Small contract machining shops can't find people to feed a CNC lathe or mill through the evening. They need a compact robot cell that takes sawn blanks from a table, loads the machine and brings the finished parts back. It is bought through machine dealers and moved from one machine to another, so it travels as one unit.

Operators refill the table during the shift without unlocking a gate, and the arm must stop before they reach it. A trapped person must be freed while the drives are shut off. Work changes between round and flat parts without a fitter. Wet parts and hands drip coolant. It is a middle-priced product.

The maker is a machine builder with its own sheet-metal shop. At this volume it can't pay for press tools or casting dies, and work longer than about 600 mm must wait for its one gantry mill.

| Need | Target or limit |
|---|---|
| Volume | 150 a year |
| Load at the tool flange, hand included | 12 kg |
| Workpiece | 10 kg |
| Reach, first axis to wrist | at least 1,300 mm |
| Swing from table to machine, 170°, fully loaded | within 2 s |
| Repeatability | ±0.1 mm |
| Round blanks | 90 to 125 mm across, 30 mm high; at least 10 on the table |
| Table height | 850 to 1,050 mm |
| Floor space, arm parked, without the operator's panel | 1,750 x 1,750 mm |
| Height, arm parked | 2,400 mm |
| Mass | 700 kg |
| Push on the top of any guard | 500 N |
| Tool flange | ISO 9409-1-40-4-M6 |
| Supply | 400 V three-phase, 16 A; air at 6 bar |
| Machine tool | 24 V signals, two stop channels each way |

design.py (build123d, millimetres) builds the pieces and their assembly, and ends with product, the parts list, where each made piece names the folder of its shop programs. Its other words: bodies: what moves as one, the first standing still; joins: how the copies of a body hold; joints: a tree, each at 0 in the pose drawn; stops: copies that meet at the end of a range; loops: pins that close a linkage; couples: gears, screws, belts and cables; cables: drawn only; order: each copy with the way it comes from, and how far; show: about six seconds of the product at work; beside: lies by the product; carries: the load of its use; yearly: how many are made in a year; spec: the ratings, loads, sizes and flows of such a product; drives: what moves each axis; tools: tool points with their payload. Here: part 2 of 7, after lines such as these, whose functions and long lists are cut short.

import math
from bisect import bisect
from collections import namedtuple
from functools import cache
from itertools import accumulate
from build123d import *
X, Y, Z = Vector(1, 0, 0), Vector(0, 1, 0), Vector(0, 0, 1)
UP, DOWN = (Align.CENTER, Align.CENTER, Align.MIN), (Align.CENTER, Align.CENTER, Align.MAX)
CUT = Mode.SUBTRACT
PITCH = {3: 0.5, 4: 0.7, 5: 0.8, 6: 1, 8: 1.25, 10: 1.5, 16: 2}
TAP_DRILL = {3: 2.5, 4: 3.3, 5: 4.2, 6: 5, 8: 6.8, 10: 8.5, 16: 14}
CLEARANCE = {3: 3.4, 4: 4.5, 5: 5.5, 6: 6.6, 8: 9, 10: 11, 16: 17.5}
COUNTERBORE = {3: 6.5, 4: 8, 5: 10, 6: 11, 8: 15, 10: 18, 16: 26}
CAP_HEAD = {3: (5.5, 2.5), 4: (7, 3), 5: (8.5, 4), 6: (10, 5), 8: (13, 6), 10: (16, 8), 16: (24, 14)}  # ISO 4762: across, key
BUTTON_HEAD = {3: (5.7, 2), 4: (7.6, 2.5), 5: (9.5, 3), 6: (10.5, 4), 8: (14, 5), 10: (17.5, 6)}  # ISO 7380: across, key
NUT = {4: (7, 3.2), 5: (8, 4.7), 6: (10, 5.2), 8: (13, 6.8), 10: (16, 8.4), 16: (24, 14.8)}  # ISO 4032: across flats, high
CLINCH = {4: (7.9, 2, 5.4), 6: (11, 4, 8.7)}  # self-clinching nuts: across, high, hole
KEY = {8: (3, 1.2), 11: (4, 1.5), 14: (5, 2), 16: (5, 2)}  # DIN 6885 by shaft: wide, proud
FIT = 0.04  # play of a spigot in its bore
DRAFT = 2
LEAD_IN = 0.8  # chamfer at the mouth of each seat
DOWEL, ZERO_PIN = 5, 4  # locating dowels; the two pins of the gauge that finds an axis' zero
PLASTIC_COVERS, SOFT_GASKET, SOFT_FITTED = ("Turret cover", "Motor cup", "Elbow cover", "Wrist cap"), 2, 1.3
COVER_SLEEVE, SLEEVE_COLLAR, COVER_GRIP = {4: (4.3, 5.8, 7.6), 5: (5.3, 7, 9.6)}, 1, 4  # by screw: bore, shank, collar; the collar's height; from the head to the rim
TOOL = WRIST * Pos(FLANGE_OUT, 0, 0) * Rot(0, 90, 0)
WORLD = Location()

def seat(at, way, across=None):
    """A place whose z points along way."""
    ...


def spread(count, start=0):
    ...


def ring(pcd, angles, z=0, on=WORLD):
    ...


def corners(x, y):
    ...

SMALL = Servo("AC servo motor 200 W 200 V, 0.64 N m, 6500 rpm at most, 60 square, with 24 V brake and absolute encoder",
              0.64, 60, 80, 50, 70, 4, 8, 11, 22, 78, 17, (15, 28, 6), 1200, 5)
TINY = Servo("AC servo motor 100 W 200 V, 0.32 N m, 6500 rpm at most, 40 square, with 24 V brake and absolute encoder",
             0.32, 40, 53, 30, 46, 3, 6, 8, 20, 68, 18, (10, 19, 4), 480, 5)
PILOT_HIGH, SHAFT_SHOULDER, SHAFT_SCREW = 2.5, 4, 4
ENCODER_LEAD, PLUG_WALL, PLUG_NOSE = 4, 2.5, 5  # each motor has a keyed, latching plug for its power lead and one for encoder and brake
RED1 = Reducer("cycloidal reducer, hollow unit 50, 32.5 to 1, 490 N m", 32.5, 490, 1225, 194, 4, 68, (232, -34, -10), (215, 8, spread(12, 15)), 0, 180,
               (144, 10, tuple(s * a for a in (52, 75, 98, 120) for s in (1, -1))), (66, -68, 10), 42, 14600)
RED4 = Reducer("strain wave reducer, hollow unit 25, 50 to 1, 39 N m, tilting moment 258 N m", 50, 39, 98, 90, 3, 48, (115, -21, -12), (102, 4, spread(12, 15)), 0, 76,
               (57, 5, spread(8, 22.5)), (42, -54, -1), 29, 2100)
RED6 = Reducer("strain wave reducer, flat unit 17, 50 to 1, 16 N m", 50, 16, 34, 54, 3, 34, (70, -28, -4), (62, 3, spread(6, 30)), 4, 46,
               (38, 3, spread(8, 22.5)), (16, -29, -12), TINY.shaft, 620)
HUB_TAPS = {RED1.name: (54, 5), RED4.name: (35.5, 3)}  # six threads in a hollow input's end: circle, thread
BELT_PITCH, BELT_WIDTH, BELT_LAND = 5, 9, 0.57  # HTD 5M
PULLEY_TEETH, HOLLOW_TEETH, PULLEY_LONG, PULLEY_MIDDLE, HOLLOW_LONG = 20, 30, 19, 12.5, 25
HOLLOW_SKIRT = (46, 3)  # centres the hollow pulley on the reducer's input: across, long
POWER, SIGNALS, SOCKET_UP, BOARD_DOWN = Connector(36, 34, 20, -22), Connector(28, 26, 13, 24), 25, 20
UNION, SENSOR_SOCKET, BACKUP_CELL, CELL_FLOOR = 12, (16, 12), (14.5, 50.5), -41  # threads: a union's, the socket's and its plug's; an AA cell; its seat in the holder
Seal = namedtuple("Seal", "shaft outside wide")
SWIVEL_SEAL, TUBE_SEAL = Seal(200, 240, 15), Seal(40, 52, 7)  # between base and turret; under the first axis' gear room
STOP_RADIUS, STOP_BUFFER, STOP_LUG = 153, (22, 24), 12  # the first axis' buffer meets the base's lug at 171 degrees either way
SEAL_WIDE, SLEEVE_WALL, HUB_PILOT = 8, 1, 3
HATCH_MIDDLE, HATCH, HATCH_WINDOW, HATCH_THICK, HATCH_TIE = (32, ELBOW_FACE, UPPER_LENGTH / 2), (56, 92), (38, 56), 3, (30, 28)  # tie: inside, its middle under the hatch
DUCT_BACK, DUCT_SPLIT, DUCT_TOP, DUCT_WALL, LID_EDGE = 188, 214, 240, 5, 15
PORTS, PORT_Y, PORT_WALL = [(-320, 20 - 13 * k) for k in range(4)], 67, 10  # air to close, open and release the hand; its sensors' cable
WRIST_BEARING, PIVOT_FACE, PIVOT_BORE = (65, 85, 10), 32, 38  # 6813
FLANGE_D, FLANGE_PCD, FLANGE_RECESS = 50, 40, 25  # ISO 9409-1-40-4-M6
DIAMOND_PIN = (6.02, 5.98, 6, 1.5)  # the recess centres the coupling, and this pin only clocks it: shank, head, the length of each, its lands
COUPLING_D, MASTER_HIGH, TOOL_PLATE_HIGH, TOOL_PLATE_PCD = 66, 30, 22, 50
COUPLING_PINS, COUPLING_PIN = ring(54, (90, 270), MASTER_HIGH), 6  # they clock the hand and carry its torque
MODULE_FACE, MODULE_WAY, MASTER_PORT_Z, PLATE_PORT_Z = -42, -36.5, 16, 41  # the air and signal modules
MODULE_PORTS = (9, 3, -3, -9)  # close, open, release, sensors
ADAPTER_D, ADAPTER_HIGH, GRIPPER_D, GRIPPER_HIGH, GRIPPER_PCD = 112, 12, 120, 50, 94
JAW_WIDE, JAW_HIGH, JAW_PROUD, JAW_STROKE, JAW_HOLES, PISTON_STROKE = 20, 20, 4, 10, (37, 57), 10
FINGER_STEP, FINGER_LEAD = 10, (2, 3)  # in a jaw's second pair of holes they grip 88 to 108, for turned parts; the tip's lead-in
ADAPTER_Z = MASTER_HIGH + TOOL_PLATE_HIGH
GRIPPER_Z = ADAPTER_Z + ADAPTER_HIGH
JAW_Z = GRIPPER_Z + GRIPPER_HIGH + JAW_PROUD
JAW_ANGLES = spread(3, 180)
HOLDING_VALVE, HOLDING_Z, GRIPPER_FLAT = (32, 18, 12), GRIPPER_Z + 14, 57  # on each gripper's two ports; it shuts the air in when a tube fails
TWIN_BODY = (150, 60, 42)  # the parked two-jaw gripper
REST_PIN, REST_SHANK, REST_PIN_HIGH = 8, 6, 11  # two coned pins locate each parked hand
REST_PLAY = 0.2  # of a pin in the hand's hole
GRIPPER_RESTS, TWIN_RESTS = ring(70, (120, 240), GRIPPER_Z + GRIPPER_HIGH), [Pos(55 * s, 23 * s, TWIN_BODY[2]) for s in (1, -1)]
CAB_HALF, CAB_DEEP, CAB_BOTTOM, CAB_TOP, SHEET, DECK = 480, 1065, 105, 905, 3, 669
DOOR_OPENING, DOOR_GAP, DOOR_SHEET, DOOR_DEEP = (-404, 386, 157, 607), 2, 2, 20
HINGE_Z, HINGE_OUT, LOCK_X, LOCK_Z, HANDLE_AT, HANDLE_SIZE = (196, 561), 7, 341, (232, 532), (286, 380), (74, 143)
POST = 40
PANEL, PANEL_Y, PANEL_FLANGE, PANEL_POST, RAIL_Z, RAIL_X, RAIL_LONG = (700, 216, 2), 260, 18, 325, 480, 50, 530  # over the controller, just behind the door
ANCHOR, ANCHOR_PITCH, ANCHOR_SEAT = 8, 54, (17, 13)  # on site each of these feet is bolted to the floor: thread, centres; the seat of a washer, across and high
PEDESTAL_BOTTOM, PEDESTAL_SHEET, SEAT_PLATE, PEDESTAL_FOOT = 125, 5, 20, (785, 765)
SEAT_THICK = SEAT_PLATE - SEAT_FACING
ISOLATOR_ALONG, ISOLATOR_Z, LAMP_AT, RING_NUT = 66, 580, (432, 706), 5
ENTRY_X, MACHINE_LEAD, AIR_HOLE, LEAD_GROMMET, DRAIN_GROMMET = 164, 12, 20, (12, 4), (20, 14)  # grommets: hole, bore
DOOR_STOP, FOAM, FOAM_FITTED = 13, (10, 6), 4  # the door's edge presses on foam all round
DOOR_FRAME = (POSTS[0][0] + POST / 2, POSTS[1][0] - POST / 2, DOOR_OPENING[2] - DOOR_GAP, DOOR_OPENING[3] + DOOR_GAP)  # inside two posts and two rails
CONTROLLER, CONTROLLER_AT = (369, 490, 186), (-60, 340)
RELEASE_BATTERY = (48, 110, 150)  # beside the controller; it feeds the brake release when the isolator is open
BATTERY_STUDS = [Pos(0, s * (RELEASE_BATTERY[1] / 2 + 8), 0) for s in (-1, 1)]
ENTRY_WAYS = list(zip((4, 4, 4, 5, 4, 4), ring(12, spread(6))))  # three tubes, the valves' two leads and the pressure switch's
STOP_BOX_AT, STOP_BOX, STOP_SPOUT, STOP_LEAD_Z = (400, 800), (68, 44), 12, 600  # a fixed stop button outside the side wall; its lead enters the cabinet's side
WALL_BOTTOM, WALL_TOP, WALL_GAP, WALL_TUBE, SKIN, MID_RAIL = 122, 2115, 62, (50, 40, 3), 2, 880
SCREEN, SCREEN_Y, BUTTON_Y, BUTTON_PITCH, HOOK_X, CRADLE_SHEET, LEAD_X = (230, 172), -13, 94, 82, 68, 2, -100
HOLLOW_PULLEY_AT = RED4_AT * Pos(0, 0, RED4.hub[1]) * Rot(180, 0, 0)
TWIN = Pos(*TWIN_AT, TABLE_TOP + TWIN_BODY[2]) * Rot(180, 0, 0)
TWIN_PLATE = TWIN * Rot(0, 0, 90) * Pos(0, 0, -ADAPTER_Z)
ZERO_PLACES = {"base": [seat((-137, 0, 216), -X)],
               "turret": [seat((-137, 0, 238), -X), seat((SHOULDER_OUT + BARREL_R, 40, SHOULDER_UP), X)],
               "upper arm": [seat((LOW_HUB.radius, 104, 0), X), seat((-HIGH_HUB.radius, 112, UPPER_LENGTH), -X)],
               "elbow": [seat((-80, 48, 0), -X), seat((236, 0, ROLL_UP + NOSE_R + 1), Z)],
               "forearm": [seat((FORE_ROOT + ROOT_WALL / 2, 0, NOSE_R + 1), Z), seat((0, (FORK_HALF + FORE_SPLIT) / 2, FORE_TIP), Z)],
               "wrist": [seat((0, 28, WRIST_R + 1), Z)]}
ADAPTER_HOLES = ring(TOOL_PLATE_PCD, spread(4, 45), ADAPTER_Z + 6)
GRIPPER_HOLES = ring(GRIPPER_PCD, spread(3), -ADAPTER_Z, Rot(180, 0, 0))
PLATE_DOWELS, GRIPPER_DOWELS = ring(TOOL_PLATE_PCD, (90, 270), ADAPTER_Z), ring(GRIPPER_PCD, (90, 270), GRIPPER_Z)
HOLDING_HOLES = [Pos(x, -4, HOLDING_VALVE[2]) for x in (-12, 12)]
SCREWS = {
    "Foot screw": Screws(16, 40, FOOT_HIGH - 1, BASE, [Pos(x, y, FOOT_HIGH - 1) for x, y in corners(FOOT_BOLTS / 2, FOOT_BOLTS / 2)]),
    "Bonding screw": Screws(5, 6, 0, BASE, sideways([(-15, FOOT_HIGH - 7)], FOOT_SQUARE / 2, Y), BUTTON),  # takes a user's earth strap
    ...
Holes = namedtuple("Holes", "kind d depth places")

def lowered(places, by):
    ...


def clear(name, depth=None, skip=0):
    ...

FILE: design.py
def tapped(name, through=None):
    """The threads for a set of screws: blind, or through a wall of that thickness."""
    s = SCREWS[name]
    return Holes("thread" if through else "tap", s.d, through or s.length - s.grip + 1.5 * PITCH[s.d], lowered(s.places, s.grip))


def clinch_places(name):
    """Behind the sheet that a set of screws holds in, with z away from it."""
    s = SCREWS[name]
    return [p * seat((0, 0, -s.grip), -Z) for p in s.places]


def clinched(name, thick):
    return Holes("drill", CLINCH[SCREWS[name].d][2], thick, clinch_places(name))


def sunk(name, depth):
    s = SCREWS[name]
    return Holes("spot", COUNTERBORE[s.d], depth, lowered(s.places, -depth))


def zero_holes(link):
    return Holes("ream", ZERO_PIN, 9, ZERO_PLACES[link])


def dowel_holes(places, depth=6):
    return Holes("ream", DOWEL, depth, places)


def turned_over(places):
    return [p * Rot(180, 0, 0) for p in places]


def seen_from(frame, holes, only=slice(None)):
    """The same holes for a piece that stands at frame."""
    return holes._replace(places=[frame.inverse() * p for p in holes.places[only]])


def bore(*groups):
    tools = []
    for kind, d, depth, places in groups:
        steps = [(d, depth)] + [(TAP_DRILL.get(d), depth + 2 * PITCH.get(d, 0))] * (kind == "tap")  # a tap's drill goes deeper
        tools += [p * Solid.make_cylinder(wide / 2, deep, Plane.XY.offset(-deep)) for wide, deep in steps for p in places]
    if tools:
        add(tools, mode=CUT)


def lead_in(*mouths):
    """Chamfers seats at their mouths (diameter, place with z outward); a negative diameter is a spigot's."""
    for d, at in mouths:
        turn([(abs(d - 2), 0), (abs(d + 2 * LEAD_IN), 0), (abs(d - 2), -LEAD_IN - 1)], at, CUT)


def rod(d, z0, z1, at=WORLD, mode=Mode.ADD):
    with Locations(at * Pos(0, 0, min(z0, z1))):
        Cylinder(d / 2, abs(z1 - z0), align=UP, mode=mode)


def block(x0, x1, y0, y1, z0, z1, mode=Mode.ADD):
    with Locations(((x0 + x1) / 2, (y0 + y1) / 2, (z0 + z1) / 2)):
        Box(abs(x1 - x0), abs(y1 - y0), abs(z1 - z0), mode=mode)


def turn(profile, at=WORLD, mode=Mode.ADD):
    """Revolves points (diameter, z) about the z of at."""
    face = Face(Wire.make_polygon([(d / 2, 0, z) for d, z in profile]))
    revolve(at * face, Axis(at.position, Plane(at).z_dir), mode=mode)


def across(x=0, z=0):
    """An axis along y: lengths on it are values of y."""
    return seat((x, 0, z), Y)


def outline(circles, inset=0):
    """The face inside a belt laid anticlockwise round circles (x, y, radius); a negative radius presses in from outside."""
    rounds, runs, edges = [(Vector(x, y), r - inset) for x, y, r in circles], [], []
    for (a, ra), (b, rb) in zip(rounds, rounds[1:] + rounds[:1]):
        runs.append(math.atan2((b - a).Y, (b - a).X) - math.acos((ra - rb) / (b - a).length))
    rim = lambda k, t: rounds[k][0] + Vector(math.cos(t), math.sin(t)) * rounds[k][1]
    for k, (_, r) in enumerate(rounds):
        start, end = runs[k - 1], runs[k]
        sweep = (end - start) % math.tau if r > 0 else -((start - end) % math.tau)
        edges += [Edge.make_three_point_arc(rim(k, start), rim(k, start + sweep / 2), rim(k, end)), Edge.make_line(rim(k, end), rim((k + 1) % len(rounds), end))]
    return Face(Wire(edges))


def oblong(x0, x1, y0, y1, r):
    return [(x1 - r, y0 + r, r), (x1 - r, y1 - r, r), (x0 + r, y1 - r, r), (x0 + r, y0 + r, r)]


def centred(wide, high, r):
    return oblong(-wide / 2, wide / 2, -high / 2, high / 2, r)


def slab(circles, z0, z1, at=WORLD, inset=0, mode=Mode.ADD):
    extrude(at * Pos(0, 0, z0) * outline(circles, inset), z1 - z0, dir=Plane(at).z_dir, mode=mode)


def pillow(circles, z0, z1, edge=0, inset=0, draft=DRAFT, at=WORLD):
    """A drafted body on an outline, from z0 to z1, where its edge is rounded."""
    face, high = outline(circles, inset), Z * abs(z1 - z0)
    solid = Solid.extrude_taper(face, high, draft) if draft else Solid.extrude(face, high)
    if edge:
        solid = solid.fillet(edge, solid.faces().sort_by(Axis.Z)[-1].edges())
    return at * Pos(0, 0, z0) * (solid if z1 > z0 else solid.mirror(Plane.XY))


def side_pillow(circles, y0, y1, edge=0, inset=0, draft=DRAFT):
    """A pillow whose outline is given in x and z."""
    return pillow(circles, -y0, -y1, edge, inset, draft, Location(Plane.XZ))


def side_slab(circles, y0, y1, inset=0, mode=Mode.ADD):
    slab(circles, -max(y0, y1), -min(y0, y1), Location(Plane.XZ), inset, mode)


def drum(radius, y0, parting, y1, x=0, z=0, edge=3):
    """A cast barrel along y, drafted both ways from the parting."""
    low, high = (2 * (radius - abs(y - parting) * math.tan(math.radians(DRAFT))) for y in (y0, y1))
    turn([(0, y0), (low - 2 * edge, y0), (low, y0 + edge), (2 * radius, parting), (high, y1 - edge), (high - 2 * edge, y1), (0, y1)], across(x, z))


def folded(points, thick, radius):
    """The section of a bent sheet: points run along one face, and the metal lies to their left."""
    points = [Vector(p) for p in points]
    ways = [(b - a).normalized() for a, b in zip(points, points[1:])]
    normals = [Z.cross(w) for w in ways]
    inner = [p + (a + b) * (thick / (1 + a.dot(b))) for p, a, b in zip(points, normals[:1] + normals, normals + normals[-1:])]
    face = Face(Wire.make_polygon(points + inner[::-1]))
    for p, q, a, b in zip(points[1:], inner[1:], ways, ways[1:]):
        left = a.cross(b).Z > 0
        for corner, r in ((p, radius + thick * left), (q, radius + thick * (not left))):
            face = face.fillet_2d(r, [face.vertices().sort_by_distance(corner)[0]])
    return face


def polygon(points, radius=0):
    face = Face(Wire.make_polygon(points))
    return face.fillet_2d(radius, face.vertices()) if radius else face


def keyway(shaft, z0, z1, mode=CUT):
    wide, proud = KEY[shaft]
    half = (wide - FIT * (mode != CUT)) / 2
    block(0, shaft / 2 + proud + 0.3 * (mode == CUT), -half, half, z0, z1, mode)


# ---------------------------------------------------------------- sculpted bodies
UPRIGHT = Plane((0, 0, 0), x_dir=Z, z_dir=Y)  # rows: z, x from and to, y from and to, fullness, parting
LENGTHWAYS = Plane.XZ  # rows: x, z from and to, near and far side, fullness, parting


def section(x, y0, y1, z0, z1, n, mid, slope, side):
    """The outline across X at x: y0 to y1 wide at height mid, z0 to z1 high. n: 2 an ellipse, 3 full, 6 nearly square; (above, below) if they differ.
    Both halves lean in from mid by slope, the draft."""
    y, half, edges = (y0 + y1) / 2, (y1 - y0) / 2, []
    for high, power in zip((z1 - mid, z0 - mid), n if isinstance(n, tuple) else (n, n)):
        if abs(high) < 1e-6:
            edges.append(Edge.make_line((x, y1, mid), (x, y0, mid)))
            continue
        lean = min(slope * abs(high), 0.6 * half)
        turns = [k * math.pi / 400 for k in range(401)]
        rise = [abs(math.sin(t)) ** (2 / power) if 0 < k < 400 else 0 for k, t in enumerate(turns)]
        fine = [Vector(x, y + (half - lean * r) * math.copysign(abs(math.cos(t)) ** (2 / power), math.cos(t)), mid + high * r) for t, r in zip(turns, rise)]
        run = [0, *accumulate((b - a).length for a, b in zip(fine, fine[1:]))]
        spots = [(bisect(run, s := run[-1] * k / 12) - 1, s) for k in range(1, 12)]
        points = [fine[0], *(fine[i] + (fine[i + 1] - fine[i]) * ((s - run[i]) / (run[i + 1] - run[i])) for i, s in spots), fine[-1]]
        ways = [Vector(0, -lean, way * high).normalized() * (run[-1] / 12) for way in (1, -1)]
        edges.append(Edge.make_spline(points, ways, parameters=list(range(13)), scale=False))
    return Wire([edges[side < 0], Edge.make_line((x, y0, mid), (x, y1, mid))] if side else edges)


def rounded(s, depth, how):
    """Rows that close the end s over depth: a "dome", a barrel about "y" or "z" (which narrows at its tip, for draft), or "flat" with an edge of that radius."""
    x, y0, y1, z0, z1, n, mid = s
    y, out = (y0 + y1) / 2, []
    for f in (0.12, 0.2, 0.3, 0.4, 0.5, 0.6, 0.7, 0.8, 0.87, 0.93, 0.97, 0.99, 1):
        fy, fz = {"dome": (f, f), "y": (1, f), "z": (f, 1 - (1 - f) ** 4 * 1.3), "flat": (1, 1)}[how]
        edge = abs(depth) * (1 - f) * (how == "flat")
        out.append((x + depth * (1 - math.sqrt(1 - f * f)), y + (y0 - y) * fy + edge, y + (y1 - y) * fy - edge, mid + (z0 - mid) * fz + edge, mid + (z1 - mid) * fz - edge, n, mid))
    return out


def even(rows):
    """Rows at even steps, on curves that pass through the given ones and never overshoot them: a loft through uneven sections bulges."""
    flat = [(*r[:5], *(r[5] if isinstance(r[5], tuple) else (r[5], r[5])), r[6]) for r in rows]
    steps = [math.hypot(b[0] - a[0], max(abs(v - u) for u, v in zip(a[1:5], b[1:5]))) for a, b in zip(flat, flat[1:])]
    rates = [[(v - u) / h for u, v in zip(a, b)] for a, b, h in zip(flat, flat[1:], steps)]
    slopes = [rates[0], *([2 * p * q / (p + q) if p * q > 0 else 0 for p, q in zip(a, b)] for a, b in zip(rates, rates[1:])), rates[-1]]
    out, count = [], min(max(round(sum(steps) / 15), 20), 40)
    for i in range(count):
        s, k = i * sum(steps) / (count - 1), 0
        while k < len(steps) - 1 and s > steps[k]:
            s, k = s - steps[k], k + 1
        t, h = s / steps[k], steps[k]
        r = [(1 + 2 * t) * (1 - t) ** 2 * a + t * (1 - t) ** 2 * h * p + t * t * (3 - 2 * t) * b + t * t * (t - 1) * h * q for a, b, p,
             q in zip(flat[k], flat[k + 1], slopes[k], slopes[k + 1])]
        out.append((*r[:5], (r[5], r[6]), r[7]))
    return out


def laid(rows, wall, start, end, past):
    rows = [(*r[:5], r[5] if len(r) > 5 else 2.5, r[6] if len(r) > 6 else (r[3] + r[4]) / 2) for r in rows]
    if wall:
        slope = lambda k, i: (rows[min(k + 1, len(rows) - 1)][i] - rows[max(k - 1, 0)][i]) / (rows[min(k + 1, len(rows) - 1)][0] - rows[max(k - 1, 0)][0])
        rows = [(r[0], *(r[i] + wall * math.hypot(1, slope(k, i)) * (1 if i % 2 else -1) for i in range(1, 5)), *r[5:]) for k, r in enumerate(rows)]
    for way, how in ((1, start), (-1, end)):
        first, rest = (rows[0], rows[1:]) if way > 0 else (rows[-1], rows[-2::-1])
        first = (first[0] + way * (wall if how else -past * bool(wall)), *first[1:])
        rows = ((rounded(first, way * max(how[0] - wall, 1), how[1]) if how else [first]) + rest)[::way]
    return even(rows)


def body(rows, wall=0.0, start=None, end=None, side=0, past=1.0, draft=1.5, at=Plane.XY):
    """A smooth solid along X through rows (x, y0, y1, z0, z1, n, mid); n and mid may be left off; mid = z0 (a flat bottom) is for solid bodies with square or dome ends only.
    start, end: (depth, "dome", "y", "z" or "flat") closes that end inside the first or last x, round or with an edge radius,
    and the next row lies further in than depth; None cuts it square and leaves it open.
    With wall: the room inside, which runs past an open end. side: 1 or -1 gives only what lies above or below mid;
    a room then reaches 1 past it, so that a half shell is the one less the other. at: where X, Y and Z lie."""
    rows = [(*r[:6], r[6] - side * bool(wall)) for r in laid(rows, wall, start, end, past)]
    near = [(rows[max(k - 1, 0)], rows[min(k + 1, len(rows) - 1)]) for k in range(len(rows))]
    steep = [min(math.hypot(1, max(abs(b[1] - a[1]), abs(b[2] - a[2])) / (b[0] - a[0])), 4) for a, b in near]
    return Solid.make_loft([at * section(*r, math.tan(math.radians(draft)) * s, side) for r, s in zip(rows, steep)])

# ================================================================ bought parts
@cache
def make_screw(head, d, length):
    (wide, key), high = (CAP_HEAD[d], d) if head == "ISO4762" else (BUTTON_HEAD[d], 0.55 * d)
    crown = [(wide, 0.9 * high), (0.9 * wide, high)] if head == "ISO4762" else [(wide, 0.15 * high), (0.85 * wide, 0.55 * high), (0.55 * wide, high)]
    with BuildPart() as screw:
        turn([(0, -length), (d - PITCH[d], -length), (d, PITCH[d] / 2 - length), (d, 0), (wide, 0), *crown, (0, high)])
        with BuildSketch(Plane.XY.offset(high)):
            RegularPolygon(key / 2, 6, major_radius=False)
        extrude(amount=-0.55 * high, mode=CUT)
    return screw.part


def under_heads(name):
    s = SCREWS[name]
    return [s.frame * p * Pos(0, 0, raised(name.removesuffix(" screw"))) for p in s.places]


def screws(name):
    s = SCREWS[name]
    return [p * make_screw(s.head, s.d, s.length) for p in under_heads(name)]


@cache
def make_cover_sleeve(d):
    inside, shank, collar = COVER_SLEEVE[d]
    with BuildPart() as sleeve:
        rod(collar, -SLEEVE_COLLAR, 0)
        rod(shank, -COVER_GRIP - SOFT_FITTED, 0)
        Hole(inside / 2)
    return sleeve.part


def cover_sleeves(cover):
    return copies(make_cover_sleeve(SCREWS[cover + " screw"].d), under_heads(cover + " screw"))


def hexagon(flats, z0, z1):
    extrude(Pos(0, 0, z0) * polygon([p.position for p in ring(flats / math.cos(math.pi / 6), spread(6))]), z1 - z0, dir=Z)


@cache
def make_nut(d):
    with BuildPart() as nut:
        hexagon(NUT[d][0], 0, NUT[d][1])
        Hole(d / 2)
    return nut.part


@cache
def make_cap_nut():
    with BuildPart() as nut:
        hexagon(10, 0, 4.8)
        turn([(0, 4.8), (9.5, 4.8), (9.5, 7.3), (8.2, 9.7), (4.8, 11.4), (0, 12)])
        rod(6, 0, 7.2, mode=CUT)
    return nut.part


@cache
def make_sleeve(outside, inside, long):
    """Studs, pins, stand-offs, washers and seals."""
    with BuildPart() as sleeve:
        rod(outside, 0, long)
        if inside:
            Hole(inside / 2)
    return sleeve.part


@cache
def make_rubber_plug(hole, wall, tight):
    """Its bead springs out behind the wall."""
    d = hole + tight
    with BuildPart() as plug:
        turn([(0, 1), (d + 3, 1), (d + 3, 0), (d, 0), (d, -wall), (d + 1.5, -wall - 1), (hole - 2, -wall - 3), (hole - 6, -wall - 3), (hole - 6, -1), (0, -1)])
    return plug.part


def make_grommet(hole, inside):
    with BuildPart() as grommet:
        turn([(inside, 2), (hole + 4, 2), (hole + 4, 0), (hole, 0), (hole, -SHEET), (hole + 1.6, -SHEET), (hole - 2, -SHEET - 3), (inside, -SHEET - 3)])
    return grommet.part


@cache
def make_tube_entry():
    with BuildPart() as entry:
        rod(AIR_HOLE + 0.8, -PEDESTAL_SHEET, 0)
        rod(AIR_HOLE + 6, 0, 2)
        for d, at in ENTRY_WAYS:
            rod(d, -PEDESTAL_SHEET, 2, at, CUT)
    return entry.part


def make_cable_entry():
    """A split rubber block that closes the seat's slot and grips the arm's two leads."""
    with BuildPart() as entry:
        slab(SEAT_CABLES, -SEAT_THICK, 0, inset=-0.4)
        slab(SEAT_CABLES, 0, 4, inset=-3)
        for c in (POWER, SIGNALS):
            rod(c.lead, -SEAT_THICK, 4, Pos(ENTRY_X, c.x), CUT)
    return entry.part


def make_door_gasket():
    y = DOOR_DEEP + FOAM_FITTED
    with BuildPart() as gasket:
        side_slab(oblong(*DOOR_FRAME, 14), y - FOAM[1], y, 1)
        side_slab(oblong(*DOOR_FRAME, 14), y - FOAM[1], y, 1 + FOAM[0], CUT)
    return gasket.part


def make_stop_buffer():
    """Polyurethane on a steel sleeve, which takes the screw's force."""
    with BuildPart() as buffer:
        rod(STOP_BUFFER[0], 0, STOP_BUFFER[1])
        chamfer(buffer.edges(), 1.5)
        Hole(CLEARANCE[10] / 2)
    return buffer.part


def make_grease_nipple():
    with BuildPart() as nipple:
        turn([(0, -5.5), (6, -5.5), (6, 3), (4.5, 6), (6.5, 8), (6.5, 9), (4, 10.5), (0, 10.5)])
        hexagon(7, 0, 3)
        Hole(1)
    return nipple.part


@cache
def make_rest_pin():
    with BuildPart() as pin:
        turn([(0, -7), (REST_SHANK - 1, -7), (REST_SHANK + 0.02, -6.5), (REST_SHANK + 0.02, 0), (REST_PIN - REST_PLAY, 0), (REST_PIN - REST_PLAY, 4), (2, REST_PIN_HIGH),
              (0, REST_PIN_HIGH)])
    return pin.part


@cache
def make_clinch_nut(d):
    wide, high, hole = CLINCH[d]
    with BuildPart() as nut:
        rod(wide, 0, high)
        rod(hole, -0.9, 0)
        Hole(d / 2)
    return nut.part


def make_machine_plug():
    with BuildPart() as plug:
        slab(centred(43, 60, 5), 24, 96)
        turn([(MACHINE_LEAD, 0), (20, 0), (24, 24), (0, 24), (0, 10), (MACHINE_LEAD, 10)])
    return plug.part


def make_insert():
    with BuildPart() as insert:
        Cylinder(2.5, 8, align=DOWN)
        Hole(2)
    return insert.part


def make_mains_plug():
    with BuildPart() as plug:
        turn([(0, 140), (56, 140), (56, 104), (64, 104), (64, 60), (34, 16), (30, 0), (12, 0), (12, 10), (0, 10)])
    return plug.part


def servo_layout(m):
    """Bore of the frame, and the z of the front shield, the middle shield's two faces and the brake disc."""
    inside = m.pcd - CAP_HEAD[m.screw][0] - 2 - m.square / 10
    middle = -round(0.64 * m.frame)
    return inside, -m.bearing[2] - 3, middle, middle - m.bearing[2], middle - m.bearing[2] - 4


@cache
def make_servo_frame(m):
    inside, front, middle, rear, _ = servo_layout(m)
    waist = m.pcd - CAP_HEAD[m.screw][0] - 2
    with BuildPart() as frame:
        with BuildSketch():
            Rectangle(m.square, m.square)
            Circle(m.corner / 2, mode=Mode.INTERSECT)
        extrude(amount=-m.flange)
        with BuildSketch():
            Rectangle(m.square, m.square)
            Rectangle(waist, waist, rotation=45, mode=Mode.INTERSECT)
        extrude(amount=-m.frame)
        turn([(0, 0), (m.pilot - FIT, 0), (m.pilot - FIT, PILOT_HIGH - 0.5), (m.pilot - 1, PILOT_HIGH), (0, PILOT_HIGH)])
        turn([(0, 5), (m.bearing[0] + 1, 5), (m.bearing[0] + 1, -3), (m.bearing[1], -3), (m.bearing[1], front), (inside, front), (inside, middle),
              (m.bearing[1], middle), (m.bearing[1], rear), (inside, rear), (inside, -m.frame), (0, -m.frame)], mode=CUT)
        bore(Holes("drill", CLEARANCE[m.screw], m.flange, ring(m.pcd, spread(4, 45))))
    return frame.part


@cache
def make_servo_stator(m):
    inside, front, middle, _, _ = servo_layout(m)
    gap, end = round(0.58 * inside), round(0.15 * (front - middle))
    with BuildPart() as stator:
        turn([(gap, front - end), (gap + 3, front - end), (gap + 3, front - 1), (inside - 4, front - 1), (inside - 4, front - end), (inside, front - end),
              (inside, middle + end), (inside - 4, middle + end), (inside - 4, middle + 1), (gap + 3, middle + 1), (gap + 3, middle + end), (gap, middle + end)])
    return stator.part


@cache
def make_servo_rotor(m):
    inside, front, middle, _, disc = servo_layout(m)
    magnets, end, journal = round(0.58 * inside) - 1.2, round(0.15 * (front - middle)), m.bearing[0] - 0.06
    with BuildPart() as rotor:
        turn([(0, m.reach), (m.shaft - 1, m.reach), (m.shaft - 0.02, m.reach - 0.5), (m.shaft - 0.02, SHAFT_SHOULDER), (journal, SHAFT_SHOULDER), (journal, front - end),
              (magnets, front - end), (magnets, middle + end), (journal, middle + end), (journal, disc), (0.8 * inside, disc), (0.8 * inside, disc - 2), (m.shaft, disc - 2),
              (m.shaft, -m.frame - 3), (0.55 * m.square, -m.frame - 3), (0.55 * m.square, -m.frame - 4), (0, -m.frame - 4)])  # shaft, magnets, brake disc, code disc
        keyway(m.shaft, SHAFT_SHOULDER + 2, m.reach - 2, Mode.ADD)
        if m.shaft > 8:
            rod(SHAFT_SCREW, m.reach - 11, m.reach, mode=CUT)
    return rotor.part


@cache
def make_servo_bearing(m):
    inner, outer, wide = m.bearing
    with BuildPart() as bearing:
        rod(outer, 0, wide)
        Hole(inner / 2)
        for z in (0, wide - 0.5):  # shields
            turn([(inner + 3, z), (outer - 3, z), (outer - 3, z + 0.5), (inner + 3, z + 0.5)], mode=CUT)
    return bearing.part


@cache
def make_servo_brake(m):
    inside, _, _, rear, disc = servo_layout(m)
    with BuildPart() as brake:
        turn([(m.bearing[1], rear), (inside, rear), (inside, -m.frame), (m.shaft + 3, -m.frame), (m.shaft + 3, disc - 2.2), (0.8 * inside + 2, disc - 2.2),
              (0.8 * inside + 2, disc + 0.2), (m.bearing[1], disc + 0.2)])  # friction plate, armature and coil round the disc
    return brake.part


def servo_sockets(m):
    """For power and for encoder and brake: the lead's size, and the socket's mouth, with x the way that the lead leaves. The smallest motor has them on its back."""
    at = seat((0, 0, -m.frame - m.cap - PLUG_NOSE - 1), -Z) if m is TINY else seat((m.square / 2, 0, -m.frame - 7), X, Z)
    return [(d, at * Pos(0, side * (d / 2 + PLUG_WALL + 0.5))) for d, side in ((m.lead, -1), (ENCODER_LEAD, 1))]


def plug_nose(d, at=WORLD, play=0, mode=Mode.ADD):
    """With its latch's barb and its key."""
    wide, low = d + 1 + play, -PLUG_NOSE - play
    turn([(0, 0), (wide, 0), (wide, 1.5 - PLUG_NOSE), (wide + 0.8, 1.5 - PLUG_NOSE), (wide + 0.8 * bool(play), low), (0, low)], at, mode)
    slab(oblong(0, wide / 2 + 1, -0.8 - play, 0.8 + play, 0.3), low, 0, at, mode=mode)


@cache
def make_servo_encoder(m):
    wide, top = 0.72 * m.square + 4, -m.frame - m.cap
    with BuildPart() as encoder:
        turn([(0, top), (wide - 4, top), (wide, top + 2), (wide, -m.frame), (wide - 4, -m.frame), (wide - 4, -m.frame - 5), (0, -m.frame - 5)])
        for d, at in servo_sockets(m):
            slab(centred(d + 2 * PLUG_WALL, d + 2 * PLUG_WALL, 1), -0.2 * m.square, 0, at)
            plug_nose(d, at, 0.1, CUT)
    return encoder.part


@cache
def make_servo_plug(d):
    half = d / 2 + PLUG_WALL
    with BuildPart() as plug:
        slab(oblong(-half, half + 3, -half, half, 1), 0, 2 * half)
        plug_nose(d)
        rod(d, half - 2, half + 3, seat((0, 0, half), X), CUT)
    return plug.part


def case_threads(r):
    return [Holes("thread", TINY.screw, 6, ring(TINY.pcd, spread(4, 45), r.length, Rot(180, 0, 0)))] * (r is RED6)


def output_threads(r):
    return Holes("thread", r.taps[1], 1.5 * r.taps[1] + 3, ring(r.taps[0], r.taps[2]))


def input_threads(r):
    _, low, high = r.hub
    if r.name in HUB_TAPS:
        pcd, d = HUB_TAPS[r.name]
        return [Holes("thread", d, 2 * d + 1, ring(pcd, spread(6), high) if high > 0 else ring(pcd, spread(6), -low, Rot(180, 0, 0)))]
    return [Holes("thread", SHAFT_SCREW, 11, [seat((0, 0, low - SMALL.reach + SHAFT_SHOULDER), -Z)])] * (not r.bore)


def output_deep(r):
    return round(0.55 * r.length)


@cache
def make_reducer_case(r):
    wide, low, high = r.flange
    with BuildPart() as case:
        rod(r.body - FIT, -r.length, -r.nose)
        chamfer(case.edges(), 0.5)
        rod(wide, low, high)
        rod(r.output + 0.4, -output_deep(r) - 0.3, 0, mode=CUT)
        rod(r.output + 6, -r.nose - 4, 0, mode=CUT)  # seat of the lip seal
        Hole(r.hub[0] / 2 + 0.2)
        bore(Holes("drill", CLEARANCE[r.bolts[1]], high - low, ring(r.bolts[0], r.bolts[2], high)))
        if r.sunk:
            bore(Holes("spot", CAP_HEAD[r.bolts[1]][0] + 1, high + r.sunk + 10, ring(r.bolts[0], r.bolts[2], 2 * high + 10)))
        if r is RED6:  # the motor sits on its back
            rod(TINY.pilot, -r.length, -r.length + 3, mode=CUT)
        bore(*case_threads(r))
    return case.part


@cache
def make_reducer_seal(r):
    with BuildPart() as seal:
        lip = r.output - 1
        turn([(lip, -r.nose - 4), (r.output + 6, -r.nose - 4), (r.output + 6, -r.nose), (r.output + 2, -r.nose), (lip, -r.nose - 3)])
    return seal.part


@cache
def make_reducer_output(r):
    with BuildPart() as output:
        rod(r.output - FIT, -output_deep(r), 0)
        chamfer(output.edges(), 0.5)
        rod(r.hub[0] + 0.4, -r.length, min(r.hub[2] + 1, 0), mode=CUT)
        rod(r.hub[0] + 10.4, -r.length, 4.2 - output_deep(r), mode=CUT)
        bore(output_threads(r))
    return output.part


@cache
def make_reducer_input(r):
    wide, low, high = r.hub
    with BuildPart() as hub:
        rod(wide, low, high)
        rod(wide + 10, -output_deep(r) - 0.1, 4 - output_deep(r))  # the cam, shut in between case and output
        if r.name in HUB_TAPS:
            Hole(r.bore / 2)
            if r is RED1:
                rod(TUBE_SEAL.outside, low, low + TUBE_SEAL.wide, mode=CUT)
        elif r.bore:
            rod(r.bore, low, high - 2, mode=CUT)
            keyway(r.bore, low, high - 2)
        else:  # a keyed stub like the small motor's shaft
            end = low - SMALL.reach + SHAFT_SHOULDER
            rod(SMALL.shaft - 0.02, end, low)
            keyway(SMALL.shaft, end + 2, low - 2, Mode.ADD)
        bore(*input_threads(r))
    return hub.part


def pitch_radius(teeth):
    return teeth * BELT_PITCH / math.tau


def toothed_rim(teeth, middle, flanged=True):
    tips = pitch_radius(teeth) - BELT_LAND
    rod(2 * tips, middle - 5.5, middle + 5.5)
    with Locations(*ring(2 * tips - 1, spread(teeth), middle)):
        Cylinder(1.65, 11, mode=CUT)
    for z in (middle - 6.5, middle + 5.5):
        rod(2 * tips + 5 if flanged else 2 * tips - 5, z, z + 1)


@cache
def make_pulley(flanged):
    """The reducer's pulley guides the belt; the motor's has no flanges, and slides into it."""
    with BuildPart() as pulley:
        toothed_rim(PULLEY_TEETH, PULLEY_MIDDLE, flanged)
        rod(22, 0, PULLEY_MIDDLE)
        Hole(SMALL.shaft / 2)
        keyway(SMALL.shaft, 0, PULLEY_LONG)
    return pulley.part


def make_hollow_pulley():
    with BuildPart() as pulley:
        toothed_rim(HOLLOW_TEETH, HOLLOW_LONG - 6.5)
        rod(RED4.hub[0], 0, HOLLOW_LONG)
        wide, long = HOLLOW_SKIRT
        rod(wide, -long, long)
        rod(RED4.hub[0] + FIT, -long, 0, mode=CUT)
        lead_in((RED4.hub[0] + FIT, seat((0, 0, -long), -Z)))
        Hole(RED4.bore / 2)
        bore(seen_from(HOLLOW_PULLEY_AT, clear("Hollow pulley screw")))
    return pulley.part


def make_belt(teeth, far_teeth, centres):
    """Round the motor's pulley at the origin and the far one on +x."""
    r0, r1 = pitch_radius(PULLEY_TEETH), pitch_radius(far_teeth)
    wheels = [(0, 0, r0), (centres, 0, r1)]
    with BuildPart() as belt:
        slab(wheels, -BELT_WIDTH / 2, BELT_WIDTH / 2, inset=-1.2)
        slab(wheels, -BELT_WIDTH / 2, BELT_WIDTH / 2, inset=BELT_LAND, mode=CUT)
        slant = math.acos((r0 - r1) / centres)
        run, lap = centres * math.sin(slant), r0 * (math.pi - slant)
        spots = []
        for k in range(teeth // 2 + 1):  # the upper half, from the back of the motor's pulley
            s = k * (lap + run + r1 * slant) * 2 / teeth
            x, r, t, along = (0, r0, math.pi - s / r0, 0) if s < lap else (0, r0, slant, s - lap) if s < lap + run else (centres, r1, slant - (s - lap - run) / r1, 0)
            spots.append((x + (r - 1.1) * math.cos(t) + along * math.sin(t), (r - 1.1) * math.sin(t) - along * math.cos(t)))
        with Locations(*spots, *[(x, -y) for x, y in spots if y > 0.5]):
            Cylinder(1.4, BELT_WIDTH)
    return belt.part


def make_bearing_ring(outer):
    inside, outside, wide = WRIST_BEARING
    middle = (inside + outside) / 2
    with BuildPart() as race:
        rod(outside if outer else middle - 3.2, 0, wide)
        Hole((middle - 3 if outer else inside) / 2)
    return race.part


@cache
def make_lip_seal(s):
    with BuildPart() as seal:
        lip = s.shaft - 1.6
        turn([(lip, 1.5), (s.shaft + 4, 0), (s.outside, 0), (s.outside, s.wide), (s.shaft + 3, s.wide), (lip, 3)])
    return seal.part


def duct_seal(hub):
    return Seal(hub.collar + 2 * SLEEVE_WALL, hub.seal, SEAL_WIDE)


def make_wear_sleeve(hub):
    inside, outside, long = hub.collar - 0.04, duct_seal(hub).shaft, DUCT_BACK - 1 - COLLAR_END
    with BuildPart() as sleeve:
        turn([(inside, 0), (outside - SLEEVE_WALL, 0), (outside, 1.5), (outside, long), (inside, long)])
    return sleeve.part


@cache
def make_air_fitting(elbow):
    """Push-in, M5, for 4 mm tube."""
    mouth = seat((0, 0, 11), X) if elbow else Pos(0, 0, -2)
    with BuildPart() as fitting:
        rod(5, -4, 0)
        hexagon(9, 0, 5)
        rod(9, 5, 16)
        if elbow:
            rod(9, 0, 18, mouth)
        rod(4, 6, 18, mouth, CUT)
        rod(2.5, -2, 6, mouth, CUT)
        rod(2.4, -4, 12.5, mode=CUT)
    return fitting.part


def make_sensor_gland():
    with BuildPart() as gland:
        rod(6, -PORT_WALL, 12)
        hexagon(9, 0, 10)
        Hole(1.6)
    return gland.part


@cache
def make_harness_socket(c):
    with BuildPart() as socket:
        rod(c.thread + 8, 0, 4)
        rod(c.thread, -10, 0)
        rod(c.nose, 4, 13)
        block(-1.6, 1.6, 6, 10, 8, 13, CUT)  # keyway
    return socket.part


@cache
def make_ring_nut(thread):
    with BuildPart() as nut:
        hexagon(thread + 4, 0, RING_NUT)
        Hole(thread / 2)
    return nut.part


def plug_outlet(c):
    return seat((0, 0, 20.5 + c.lead / 2), -Y)


@cache
def make_harness_plug(c):
    half = c.nose / 2 + 3
    with BuildPart() as plug:
        rod(c.nose + 8, 4, 14)  # the coupling nut
        slab(oblong(-half, half, -26, half, 6), 14, 27 + c.lead)
        rod(c.lead + 9, 0, 48, plug_outlet(c))
        rod(c.lead, 20, 48, plug_outlet(c), CUT)
        rod(c.nose, 4, 13.5, mode=CUT)
        block(-1.5, 1.5, 6.1, 9.9, 9, 14)  # key
    return plug.part


@cache
def make_air_union():
    """Through a plate, with a push-in mouth for 4 mm tube at each end."""
    with BuildPart() as union:
        turn([(4, 14), (10, 14), (10, 4), (UNION, 4), (UNION, -12), (10, -12), (10, -16), (4, -16), (4, -6), (2.5, -6), (2.5, 4), (4, 4)])
        hexagon(UNION + 4, 0, 4)
        Hole(1.25)
    return union.part


def make_sensor_socket():
    thread, nose = SENSOR_SOCKET
    with BuildPart() as socket:
        turn([(0, -10), (thread, -10), (thread, 0), (nose, 0), (nose, 13), (0, 13)])
        hexagon(thread + 3, 0, 4)
        block(-1.1, 1.1, 2, 4, 8, 13, CUT)  # keyway
    return socket.part


SENSOR_OUTLET = seat((0, 0, 22), -Y)


def make_sensor_plug():
    nose = SENSOR_SOCKET[1]
    with BuildPart() as plug:
        rod(nose + 3, 4, 28)
        rod(9, 0, 20, SENSOR_OUTLET)
        rod(3, 10, 20, SENSOR_OUTLET, CUT)
        rod(nose, 4, 13.5, mode=CUT)
        block(-1, 1, 2.1, 3.9, 9, 14)  # key
    return plug.part


CELL_TOP = CELL_FLOOR + BACKUP_CELL[1]


def make_battery_holder():
    with BuildPart() as holder:
        turn([(0, CELL_FLOOR - 3), (20, CELL_FLOOR - 3), (20, -12), (22, -12), (22, 0), (28, 0), (28, 2), (20, 2), (20, CELL_TOP - 1), (0, CELL_TOP - 1)])
        rod(BACKUP_CELL[0] + 0.5, CELL_FLOOR, CELL_TOP, mode=CUT)
    return holder.part


def make_battery_cap():
    with BuildPart() as cap:
        turn([(20, 2), (26, 2), (26, CELL_TOP + 3), (24, CELL_TOP + 4), (0, CELL_TOP + 4), (0, CELL_TOP), (20, CELL_TOP)])
    return cap.part


def make_backup_cell():
    with BuildPart() as cell:
        rod(BACKUP_CELL[0], CELL_FLOOR, CELL_TOP - 1)
        rod(5, CELL_TOP - 1, CELL_TOP)
    return cell.part


TIE_THREAD = Holes("thread", 4, 11, [Rot(180, 0, 0)])


def make_harness_tie():
    """A strap round the harness, on a saddle that screws onto a stud."""
    inside, middle = HATCH_TIE
    with BuildPart() as tie:
        slab(centred(14, 14, 2), 0, middle - inside / 2 + 1)
        rod(inside + 3, -4, 4, across(0, middle))
        rod(inside, -8, 8, across(0, middle), CUT)
        bore(TIE_THREAD)
    return tie.part


@cache
def make_holding_valve():
    """Two check valves, each opened by the air in the other's line; O-rings seal it on the gripper's ports."""
    with BuildPart() as valve:
        slab(centred(*HOLDING_VALVE[:2], 2), 0, HOLDING_VALVE[2])
        for x in MODULE_PORTS[:2]:
            rod(4, 6, HOLDING_VALVE[2], Pos(x, 4), CUT)
            rod(2.5, 0, 6, Pos(x, 4), CUT)
        bore(Holes("drill", CLEARANCE[3], HOLDING_VALVE[2], HOLDING_HOLES), Holes("spot", COUNTERBORE[3], 3, HOLDING_HOLES))
    return valve.part


def holding_threads(hand, k):
    return seen_from(hand, tapped("Holding valve screw")._replace(kind="thread"), slice(2 * k, 2 * k + 2))


TOOL_PLATE_THREADS = Holes("thread", 5, 13, lowered(ADAPTER_HOLES, 6))
GRIPPER_THREADS = Holes("thread", 6, 11, lowered(GRIPPER_HOLES, ADAPTER_HIGH))
JAW_THREADS = Holes("thread", 6, 8.5, [Pos(r - step, 0) for r in JAW_HOLES for step in (0, FINGER_STEP)])


def module_ports(z, ways, join):
    """Push-in ports for tube at height z, each with its passage to the coupling's face."""
    for y in ways:
        port = seat((MODULE_FACE, y, z), X)
        rod(4, 0, 3, port, CUT)
        rod(2.5, 0, MODULE_WAY - MODULE_FACE + 1.5, port, CUT)
        rod(2.4, z, join, Pos(MODULE_WAY, y), CUT)


def make_coupling_dowel():
    """Its lands face along y; toward the flange's axis the head is relieved."""
    shank, head, long, land = DIAMOND_PIN
    with BuildPart() as pin:
        turn([(0, -long), (shank - 1, -long), (shank, 0.5 - long), (shank, 0), (head, 0), (head, long - 1), (head - 1, long), (0, long)])
        for s in (1, -1):
            relief = [(land / 2, head / 2), (0.4 * head, 0), (land / 2, -head / 2), (land / 2, -head), (head, 0), (land / 2, head)]
            extrude(polygon([(s * x, y) for x, y in relief]), long, dir=Z, mode=CUT)
    return pin.part


def make_coupling_master():
    with BuildPart() as master:
        turn([(0, -4), (FLANGE_RECESS - FIT, -4), (FLANGE_RECESS - FIT, 0), (COUPLING_D - 2, 0), (COUPLING_D, 1), (COUPLING_D, MASTER_HIGH), (24, MASTER_HIGH),
              (24, MASTER_HIGH + 6), (25.2, MASTER_HIGH + 6), (25.2, MASTER_HIGH + 8), (20, MASTER_HIGH + 14), (0, MASTER_HIGH + 14)])  # the ring of locking balls
        for p in COUPLING_PINS:
            turn([(0, 0), (COUPLING_PIN - 0.02, 0), (COUPLING_PIN - 0.02, 4), (COUPLING_PIN - 3, 7), (0, 7)], p)
        block(MODULE_FACE, -28, -14, 14, 5, MASTER_HIGH)  # air and signal module
        for y in MODULE_PORTS[:2]:  # sealed nipples
            rod(4.5, MASTER_HIGH, MASTER_HIGH + 3, Pos(MODULE_WAY, y))
        slab(centred(6, 6, 1), MASTER_HIGH, MASTER_HIGH + 2, Pos(MODULE_WAY, MODULE_PORTS[3]))  # spring contacts
        module_ports(MASTER_PORT_Z, MODULE_PORTS[:2], MASTER_HIGH + 3)
        bore(clear("Coupling screw"), sunk("Coupling screw", MASTER_HIGH - 22))
        rod(6, 0, 7, Pos(FLANGE_PCD / 2, 0), CUT)
    return master.part


@cache
def make_tool_plate():
    with BuildPart() as plate:
        turn([(24, MASTER_HIGH), (COUPLING_D - 2, MASTER_HIGH), (COUPLING_D, MASTER_HIGH + 1), (COUPLING_D, ADAPTER_Z), (0, ADAPTER_Z), (0, ADAPTER_Z - 6), (26, ADAPTER_Z - 6),
              (26, MASTER_HIGH + 6), (24, MASTER_HIGH + 6)])
        block(MODULE_FACE, -28, -14, 14, MASTER_HIGH, ADAPTER_Z - 2)
        for y in MODULE_PORTS[:2]:
            rod(4.5, MASTER_HIGH, MASTER_HIGH + 3, Pos(MODULE_WAY, y), CUT)
        slab(centred(6.2, 6.2, 1), MASTER_HIGH, MASTER_HIGH + 2, Pos(MODULE_WAY, MODULE_PORTS[3]), mode=CUT)
        module_ports(PLATE_PORT_Z, MODULE_PORTS[:2], MASTER_HIGH)
        bore(TOOL_PLATE_THREADS, dowel_holes(PLATE_DOWELS), Holes("ream", COUPLING_PIN, 8, turned_over(COUPLING_PINS)))
    return plate.part


def jaw_section(play):
    """Across a base jaw: three guide ribs a side; its finger face on z = 0."""
    half = [(JAW_WIDE / 2 + play, 0)]
    for low in (-6.5, -11, -15.5):
        half += [(JAW_WIDE / 2 + play, low + play), (JAW_WIDE / 2 + 3 + play, low - 0.8 + play), (JAW_WIDE / 2 + 3 + play, low - 2.4 - play),
                 (JAW_WIDE / 2 + play, low - 3.2 - play)]
    half.append((JAW_WIDE / 2 + play, -JAW_HIGH - play))
    return Plane.YZ * polygon(half + [(-y, z) for y, z in half[::-1]])


@cache
def make_gripper_body():
    top = GRIPPER_Z + GRIPPER_HIGH
    with BuildPart() as housing:
        rod(GRIPPER_D, GRIPPER_Z, top)
        chamfer(housing.edges(), 2)
        for angle in JAW_ANGLES:
            extrude(Rot(0, 0, angle) * Pos(0, 0, JAW_Z) * jaw_section(0.05), GRIPPER_D, dir=Vector(X).rotate(Axis.Z, angle), mode=CUT)
            with Locations(Rot(0, 0, angle + 60) * Pos(GRIPPER_D / 2, 0, top)):
                Box(30, 60, 44, mode=CUT)
        block(55, 80, -17, 17, GRIPPER_Z - 4, GRIPPER_Z + 27)  # sensor box
        block(55, 57, -17, 17, GRIPPER_Z - 4, GRIPPER_Z, CUT)
        rod(70, GRIPPER_Z + 4, GRIPPER_Z + 11 + PISTON_STROKE, mode=CUT)  # cylinder
        rod(62, GRIPPER_Z + 23, JAW_Z - JAW_HIGH - 0.05, mode=CUT)
        rod(16, GRIPPER_Z + 4, top, mode=CUT)
        block(-GRIPPER_D, -GRIPPER_FLAT, -30, 30, GRIPPER_Z, HOLDING_Z + HOLDING_VALVE[1] / 2 + 1, CUT)
        bore(GRIPPER_THREADS, holding_threads(TOOL, 0), dowel_holes(turned_over(GRIPPER_DOWELS)), Holes("ream", REST_PIN, REST_PIN_HIGH + 1, GRIPPER_RESTS))
    return housing.part


WEDGE_PIN = (26, -16)  # on each jaw; it runs in a slot at 45 degrees in one of the piston's three blades


@cache
def make_gripper_piston():
    low, (r, z) = GRIPPER_Z + 4 + PISTON_STROKE, WEDGE_PIN
    with BuildPart() as piston:
        turn([(0, low), (69.9, low), (69.9, low + 7), (15.9, low + 7), (15.9, JAW_Z - 6), (0, JAW_Z - 6)])
        for angle in JAW_ANGLES:
            blade = Rot(0, 0, angle) * Pos(0, 0, JAW_Z) * Location(Plane.XZ)
            slab([(r, z, 4), (r - JAW_STROKE, z + PISTON_STROKE, 4), (5, z + PISTON_STROKE, 4), (5, z, 4)], -3, 3, blade)
            slab([(r, z, 2.05), (r - JAW_STROKE, z + PISTON_STROKE, 2.05)], -3, 3, blade, mode=CUT)
    return piston.part


@cache
def make_gripper_jaw():
    with BuildPart() as jaw:
        extrude(Pos(20, 0, 0) * jaw_section(0), GRIPPER_D / 2 - 18, dir=X)
        extrude(Plane.XZ * polygon([(16, 1), (16, -21), (38, -21)]), 3.1, both=True, mode=CUT)
        rod(4, -4, 4, across(*WEDGE_PIN))
        bore(JAW_THREADS)
    return jaw.part


def make_twin_body():
    long, wide, high = TWIN_BODY
    with BuildPart() as housing:
        Box(long, wide, high, align=UP)
        chamfer(housing.edges().filter_by(Axis.X), 4)
        extrude(Pos(0, 0, high + JAW_PROUD) * jaw_section(0.05), long, both=True, mode=CUT)
        for x, y in [*corners(48, wide / 2), (0, wide / 2)]:
            block(x - 17, x + 17, y - 4, y + 4, 9, 21, CUT)
        bore(clear("Twin screw"), holding_threads(TWIN, 2), sunk("Twin screw", high)._replace(d=9), Holes("ream", REST_PIN, REST_PIN_HIGH + 1, TWIN_RESTS),
             seen_from(TWIN, dowel_holes([TWIN_PLATE * p for p in turned_over(PLATE_DOWELS)])))
    return housing.part


@cache
def make_levelling_foot(stem, anchored=False):
    with BuildPart() as foot:
        turn([(0, 0), (78, 0), (80, 3), (80, 9), (60, 15), (24, 18), (16, 18), (16, stem), (0, stem)])
        hexagon(22, 16, 27)
        if anchored:
            wide, high = ANCHOR_SEAT
            seats = ring(ANCHOR_PITCH, spread(2), high)
            bore(Holes("drill", CLEARANCE[ANCHOR], high, seats), Holes("spot", wide, high, lowered(seats, -high)))
    return foot.part


@cache
def make_hinge_half(moving):
    """A weld-on hinge; the door's half is the upper one."""
    side = 1 if moving else -1
    with BuildPart() as half:
        turn([(0, 0), (12, 0), (12, side * 26), (8, side * 30), (0, side * 31)])
        extrude(polygon([(0, 0), (side * 5, 0), (side * 11, HINGE_OUT), (side * 3, HINGE_OUT)]), 26, dir=Z * side)
        rod(6.1 if moving else 6, 0, 20 if moving else 18, mode=CUT if moving else Mode.ADD)
    return half.part


LOCK_BACK = -POST - SHEET - 0.1

@cache
def make_lock_housing():
    with BuildPart() as housing:
        turn([(14.1, 4), (25, 4), (28, 2), (28, 0), (22, 0), (22, LOCK_BACK + 0.1), (14.1, LOCK_BACK + 0.1)])
    return housing.part


LOCK_THREAD = Holes("thread", 5, 10, [seat((0, 0, LOCK_BACK - 3), -Z)])


@cache
def make_lock_spindle():
    with BuildPart() as spindle:
        rod(14, LOCK_BACK, 4.1)
        rod(16, 4.1, 5)
        block(-4, 4, -4, 4, LOCK_BACK - 3, LOCK_BACK)
        block(-1.2, 1.2, -5, 5, 0, 5, CUT)
        bore(LOCK_THREAD)
    return spindle.part


@cache
def make_lock_tongue():
    with BuildPart() as tongue:
        slab([(0, 0, 11), (54, 0, 8)], LOCK_BACK - 3, LOCK_BACK)
        block(-4.05, 4.05, -4.05, 4.05, LOCK_BACK - 3, LOCK_BACK, CUT)
    return tongue.part


def make_handle():
    with BuildPart() as handle:
        slab(centred(*HANDLE_SIZE, 10), 0, 4)
        slab(centred(46, 100, 8), -18, 0)
        slab(centred(42, 96, 6), -16, 4, mode=CUT)
        bore(seen_from(seat((HANDLE_AT[0], 0, HANDLE_AT[1]), -Y), clear("Handle screw")))
    return handle.part


def make_isolator():
    with BuildPart() as switch:
        slab(centred(66, 66, 5), 0, 5)
        turn([(0, 5), (56, 5), (52, 22), (0, 22)])
        slab([(0, 22, 7), (0, -28, 6)], 22, 42)
        rod(20, -PEDESTAL_SHEET, 0)
        bore(clear("Isolator screw"))
    return switch.part


ISOLATOR_THREADS = tapped("Isolator screw")


def make_isolator_contacts():
    with BuildPart() as contacts:
        block(-30, 30, -30, 30, -PEDESTAL_SHEET - 55, -PEDESTAL_SHEET)
        bore(ISOLATOR_THREADS)
    return contacts.part


@cache
def make_panel_device(crown, thread=22, behind=30):
    """A device for a hole 0.3 wider than its thread: its crown (diameter, z) above the panel, its thread and contacts below."""
    with BuildPart() as device:
        turn([*crown, (thread, 0), (thread, -12), (thread - 2, -12), (thread - 2, -behind), (0, -behind)])
    return device.part


LAMP_CROWN = ((0, 16), (40, 15), (68, 10), (74, 5), (74, 0))
STOP_COLLAR = ((0, 9), (30, 9), (34, 6), (34, 0))
RESET_CROWN = ((0, 5), (26, 4), (30, 2), (30, 0))
KEY_CROWN = ((0, 9), (26, 9), (30, 6), (30, 0))
ENABLING_CROWN = ((0, 12), (20, 11), (24, 4), (30, 3), (30, 0))


def make_stop_box():
    wide, high = STOP_BOX
    with BuildPart() as box:
        slab(centred(wide, wide, 6), 0, high)
        slab(centred(wide + 26, 14, 4), 0, 4)
        turn([(d, high + z) for d, z in (*STOP_COLLAR, (0, 0))])
        rod(STOP_SPOUT - 0.2, -SKIN - 4, 0)  # grips the lead
        rod(LEAD_GROMMET[1], -SKIN - 4, 6, mode=CUT)
        bore(clear("Stop box screw"))
    return box.part


@cache
def make_strap_stud():
    with BuildPart() as stud:
        turn([(0, -8), (4, -8), (4, 0), (10, 0), (10, 1.5), (5, 2), (5, 6), (9, 6.5), (9, 8.5), (6, 10), (0, 10)])
    return stud.part


@cache
def make_stop_mushroom():
    with BuildPart() as mushroom:
        turn([(0, 9), (18, 9), (18, 15), (30, 17), (30, 24), (22, 28), (0, 29)])
    return mushroom.part


@cache
def make_selector_knob():
    with BuildPart() as knob:
        rod(19, 9, 13)
        slab([(0, 8, 3), (0, -8, 3)], 13, 24)
    return knob.part


@cache
def make_gland(thread, cable):
    wide = max(thread, cable + 4)
    with BuildPart() as gland:
        turn([(0, -10), (thread, -10), (thread, 0), (wide + 2, 0), (wide + 2, 24), (cable + 3, 32), (0, 32)])
        hexagon(wide + 4, 0, 5)
        rod(cable, 8, 32, mode=CUT)
        Hole(min(cable, thread - 5) / 2)
    return gland.part


SCANNER_BASE_THREADS = tapped("Scanner screw", 13)
SCANNER_PLAN = [(0, -6, 52), (40, 40, 12), (-40, 40, 12)]


def make_scanner_base():
    with BuildPart() as base:
        slab(SCANNER_PLAN, 0, 34, inset=1)
        bore(SCANNER_BASE_THREADS)
    return base.part


def make_scanner_body():
    with BuildPart() as housing:
        slab(SCANNER_PLAN, 34, 92)
        block(-22, 22, -70, -52, 36, 90, CUT)
    return housing.part


def make_scanner_display():
    with BuildPart() as display:
        block(-22, 22, -57, -52, 36, 90)
    return display.part


def make_scanner_window():
    with BuildPart() as window:
        add(pillow(SCANNER_PLAN, 92, 106, 6))
        turn([(0, 106), (66, 106), (90, 142), (0, 142)], Pos(0, -6))
        block(-36, 36, 32, 50, 106, 150)
    return window.part


def make_scanner_cap():
    with BuildPart() as cap:
        turn([(0, 142), (98, 142), (98, 150), (90, 154), (0, 154)], Pos(0, -6))
        block(-50, 50, 32, 60, 140, 160, CUT)
    return cap.part


def make_screen():
    with BuildPart() as screen:
        slab(centred(*SCREEN, 4), -2, 0)
        slab(centred(SCREEN[0] - 22, SCREEN[1] - 22, 2), -24, -2)
    return screen.part


def make_controller():
    wide, deep, high = CONTROLLER
    with BuildPart() as case:
        Box(wide, deep, high, align=UP)
        block(-wide / 2, wide / 2, -deep / 2 - 28, deep / 2 + 28, 0, SHEET)
        for k in range(9):  # air slots
            block(-160 + 16 * k, -152 + 16 * k, -deep / 2, -deep / 2 + 4, 30, high - 30, CUT)
        for z in (50, 95, 140):  # plugs
            block(wide / 2, wide / 2 + 20, 120, 200, z - 15, z + 15)
        for z in (95, 140):  # plugs for the stop circuit, the brakes' supply and the networks
            block(wide / 2, wide / 2 + 20, -200, -120, z - 15, z + 15)
        bore(seen_from(Pos(*CONTROLLER_AT, CAB_BOTTOM + SHEET), clear("Controller screw")))
    return case.part


def make_release_battery():
    wide, deep, high = RELEASE_BATTERY
    with BuildPart() as battery:
        Box(wide, deep, high, align=UP)
        slab(centred(14, deep + 32, 4), 0, SHEET)
        bore(Holes("drill", CLEARANCE[4], SHEET, lowered(BATTERY_STUDS, -SHEET)))
    return battery.part


def make_din_rail():
    with BuildPart() as rail:
        extrude(Plane.YZ * polygon([(-12.5, 1), (-12.5, 7.5), (-17.5, 7.5), (-17.5, 6.5), (-13.5, 6.5), (-13.5, 0), (13.5, 0), (13.5, 6.5), (17.5, 6.5), (17.5, 7.5),
                                    (12.5, 7.5), (12.5, 1)]), RAIL_LONG / 2, both=True)
        bore(seen_from(Pos(RAIL_X, RAIL_Z), clear("Rail screw")))
    return rail.part


@cache
def make_rail_device(d):
    with BuildPart() as device:
        block(-d.wide / 2, d.wide / 2, -d.high / 2, d.high / 2, 4, 0.7 * d.deep)
        block(-d.wide / 2, d.wide / 2, -0.3 * d.high, 0.3 * d.high, 4, d.deep)
        block(-d.wide, d.wide, -17.5, 17.5, 6.5, 7.5, CUT)  # the clip round the rail's lips
        block(-d.wide, d.wide, -16.9, 16.9, 0, 7.5, CUT)
    return device.part
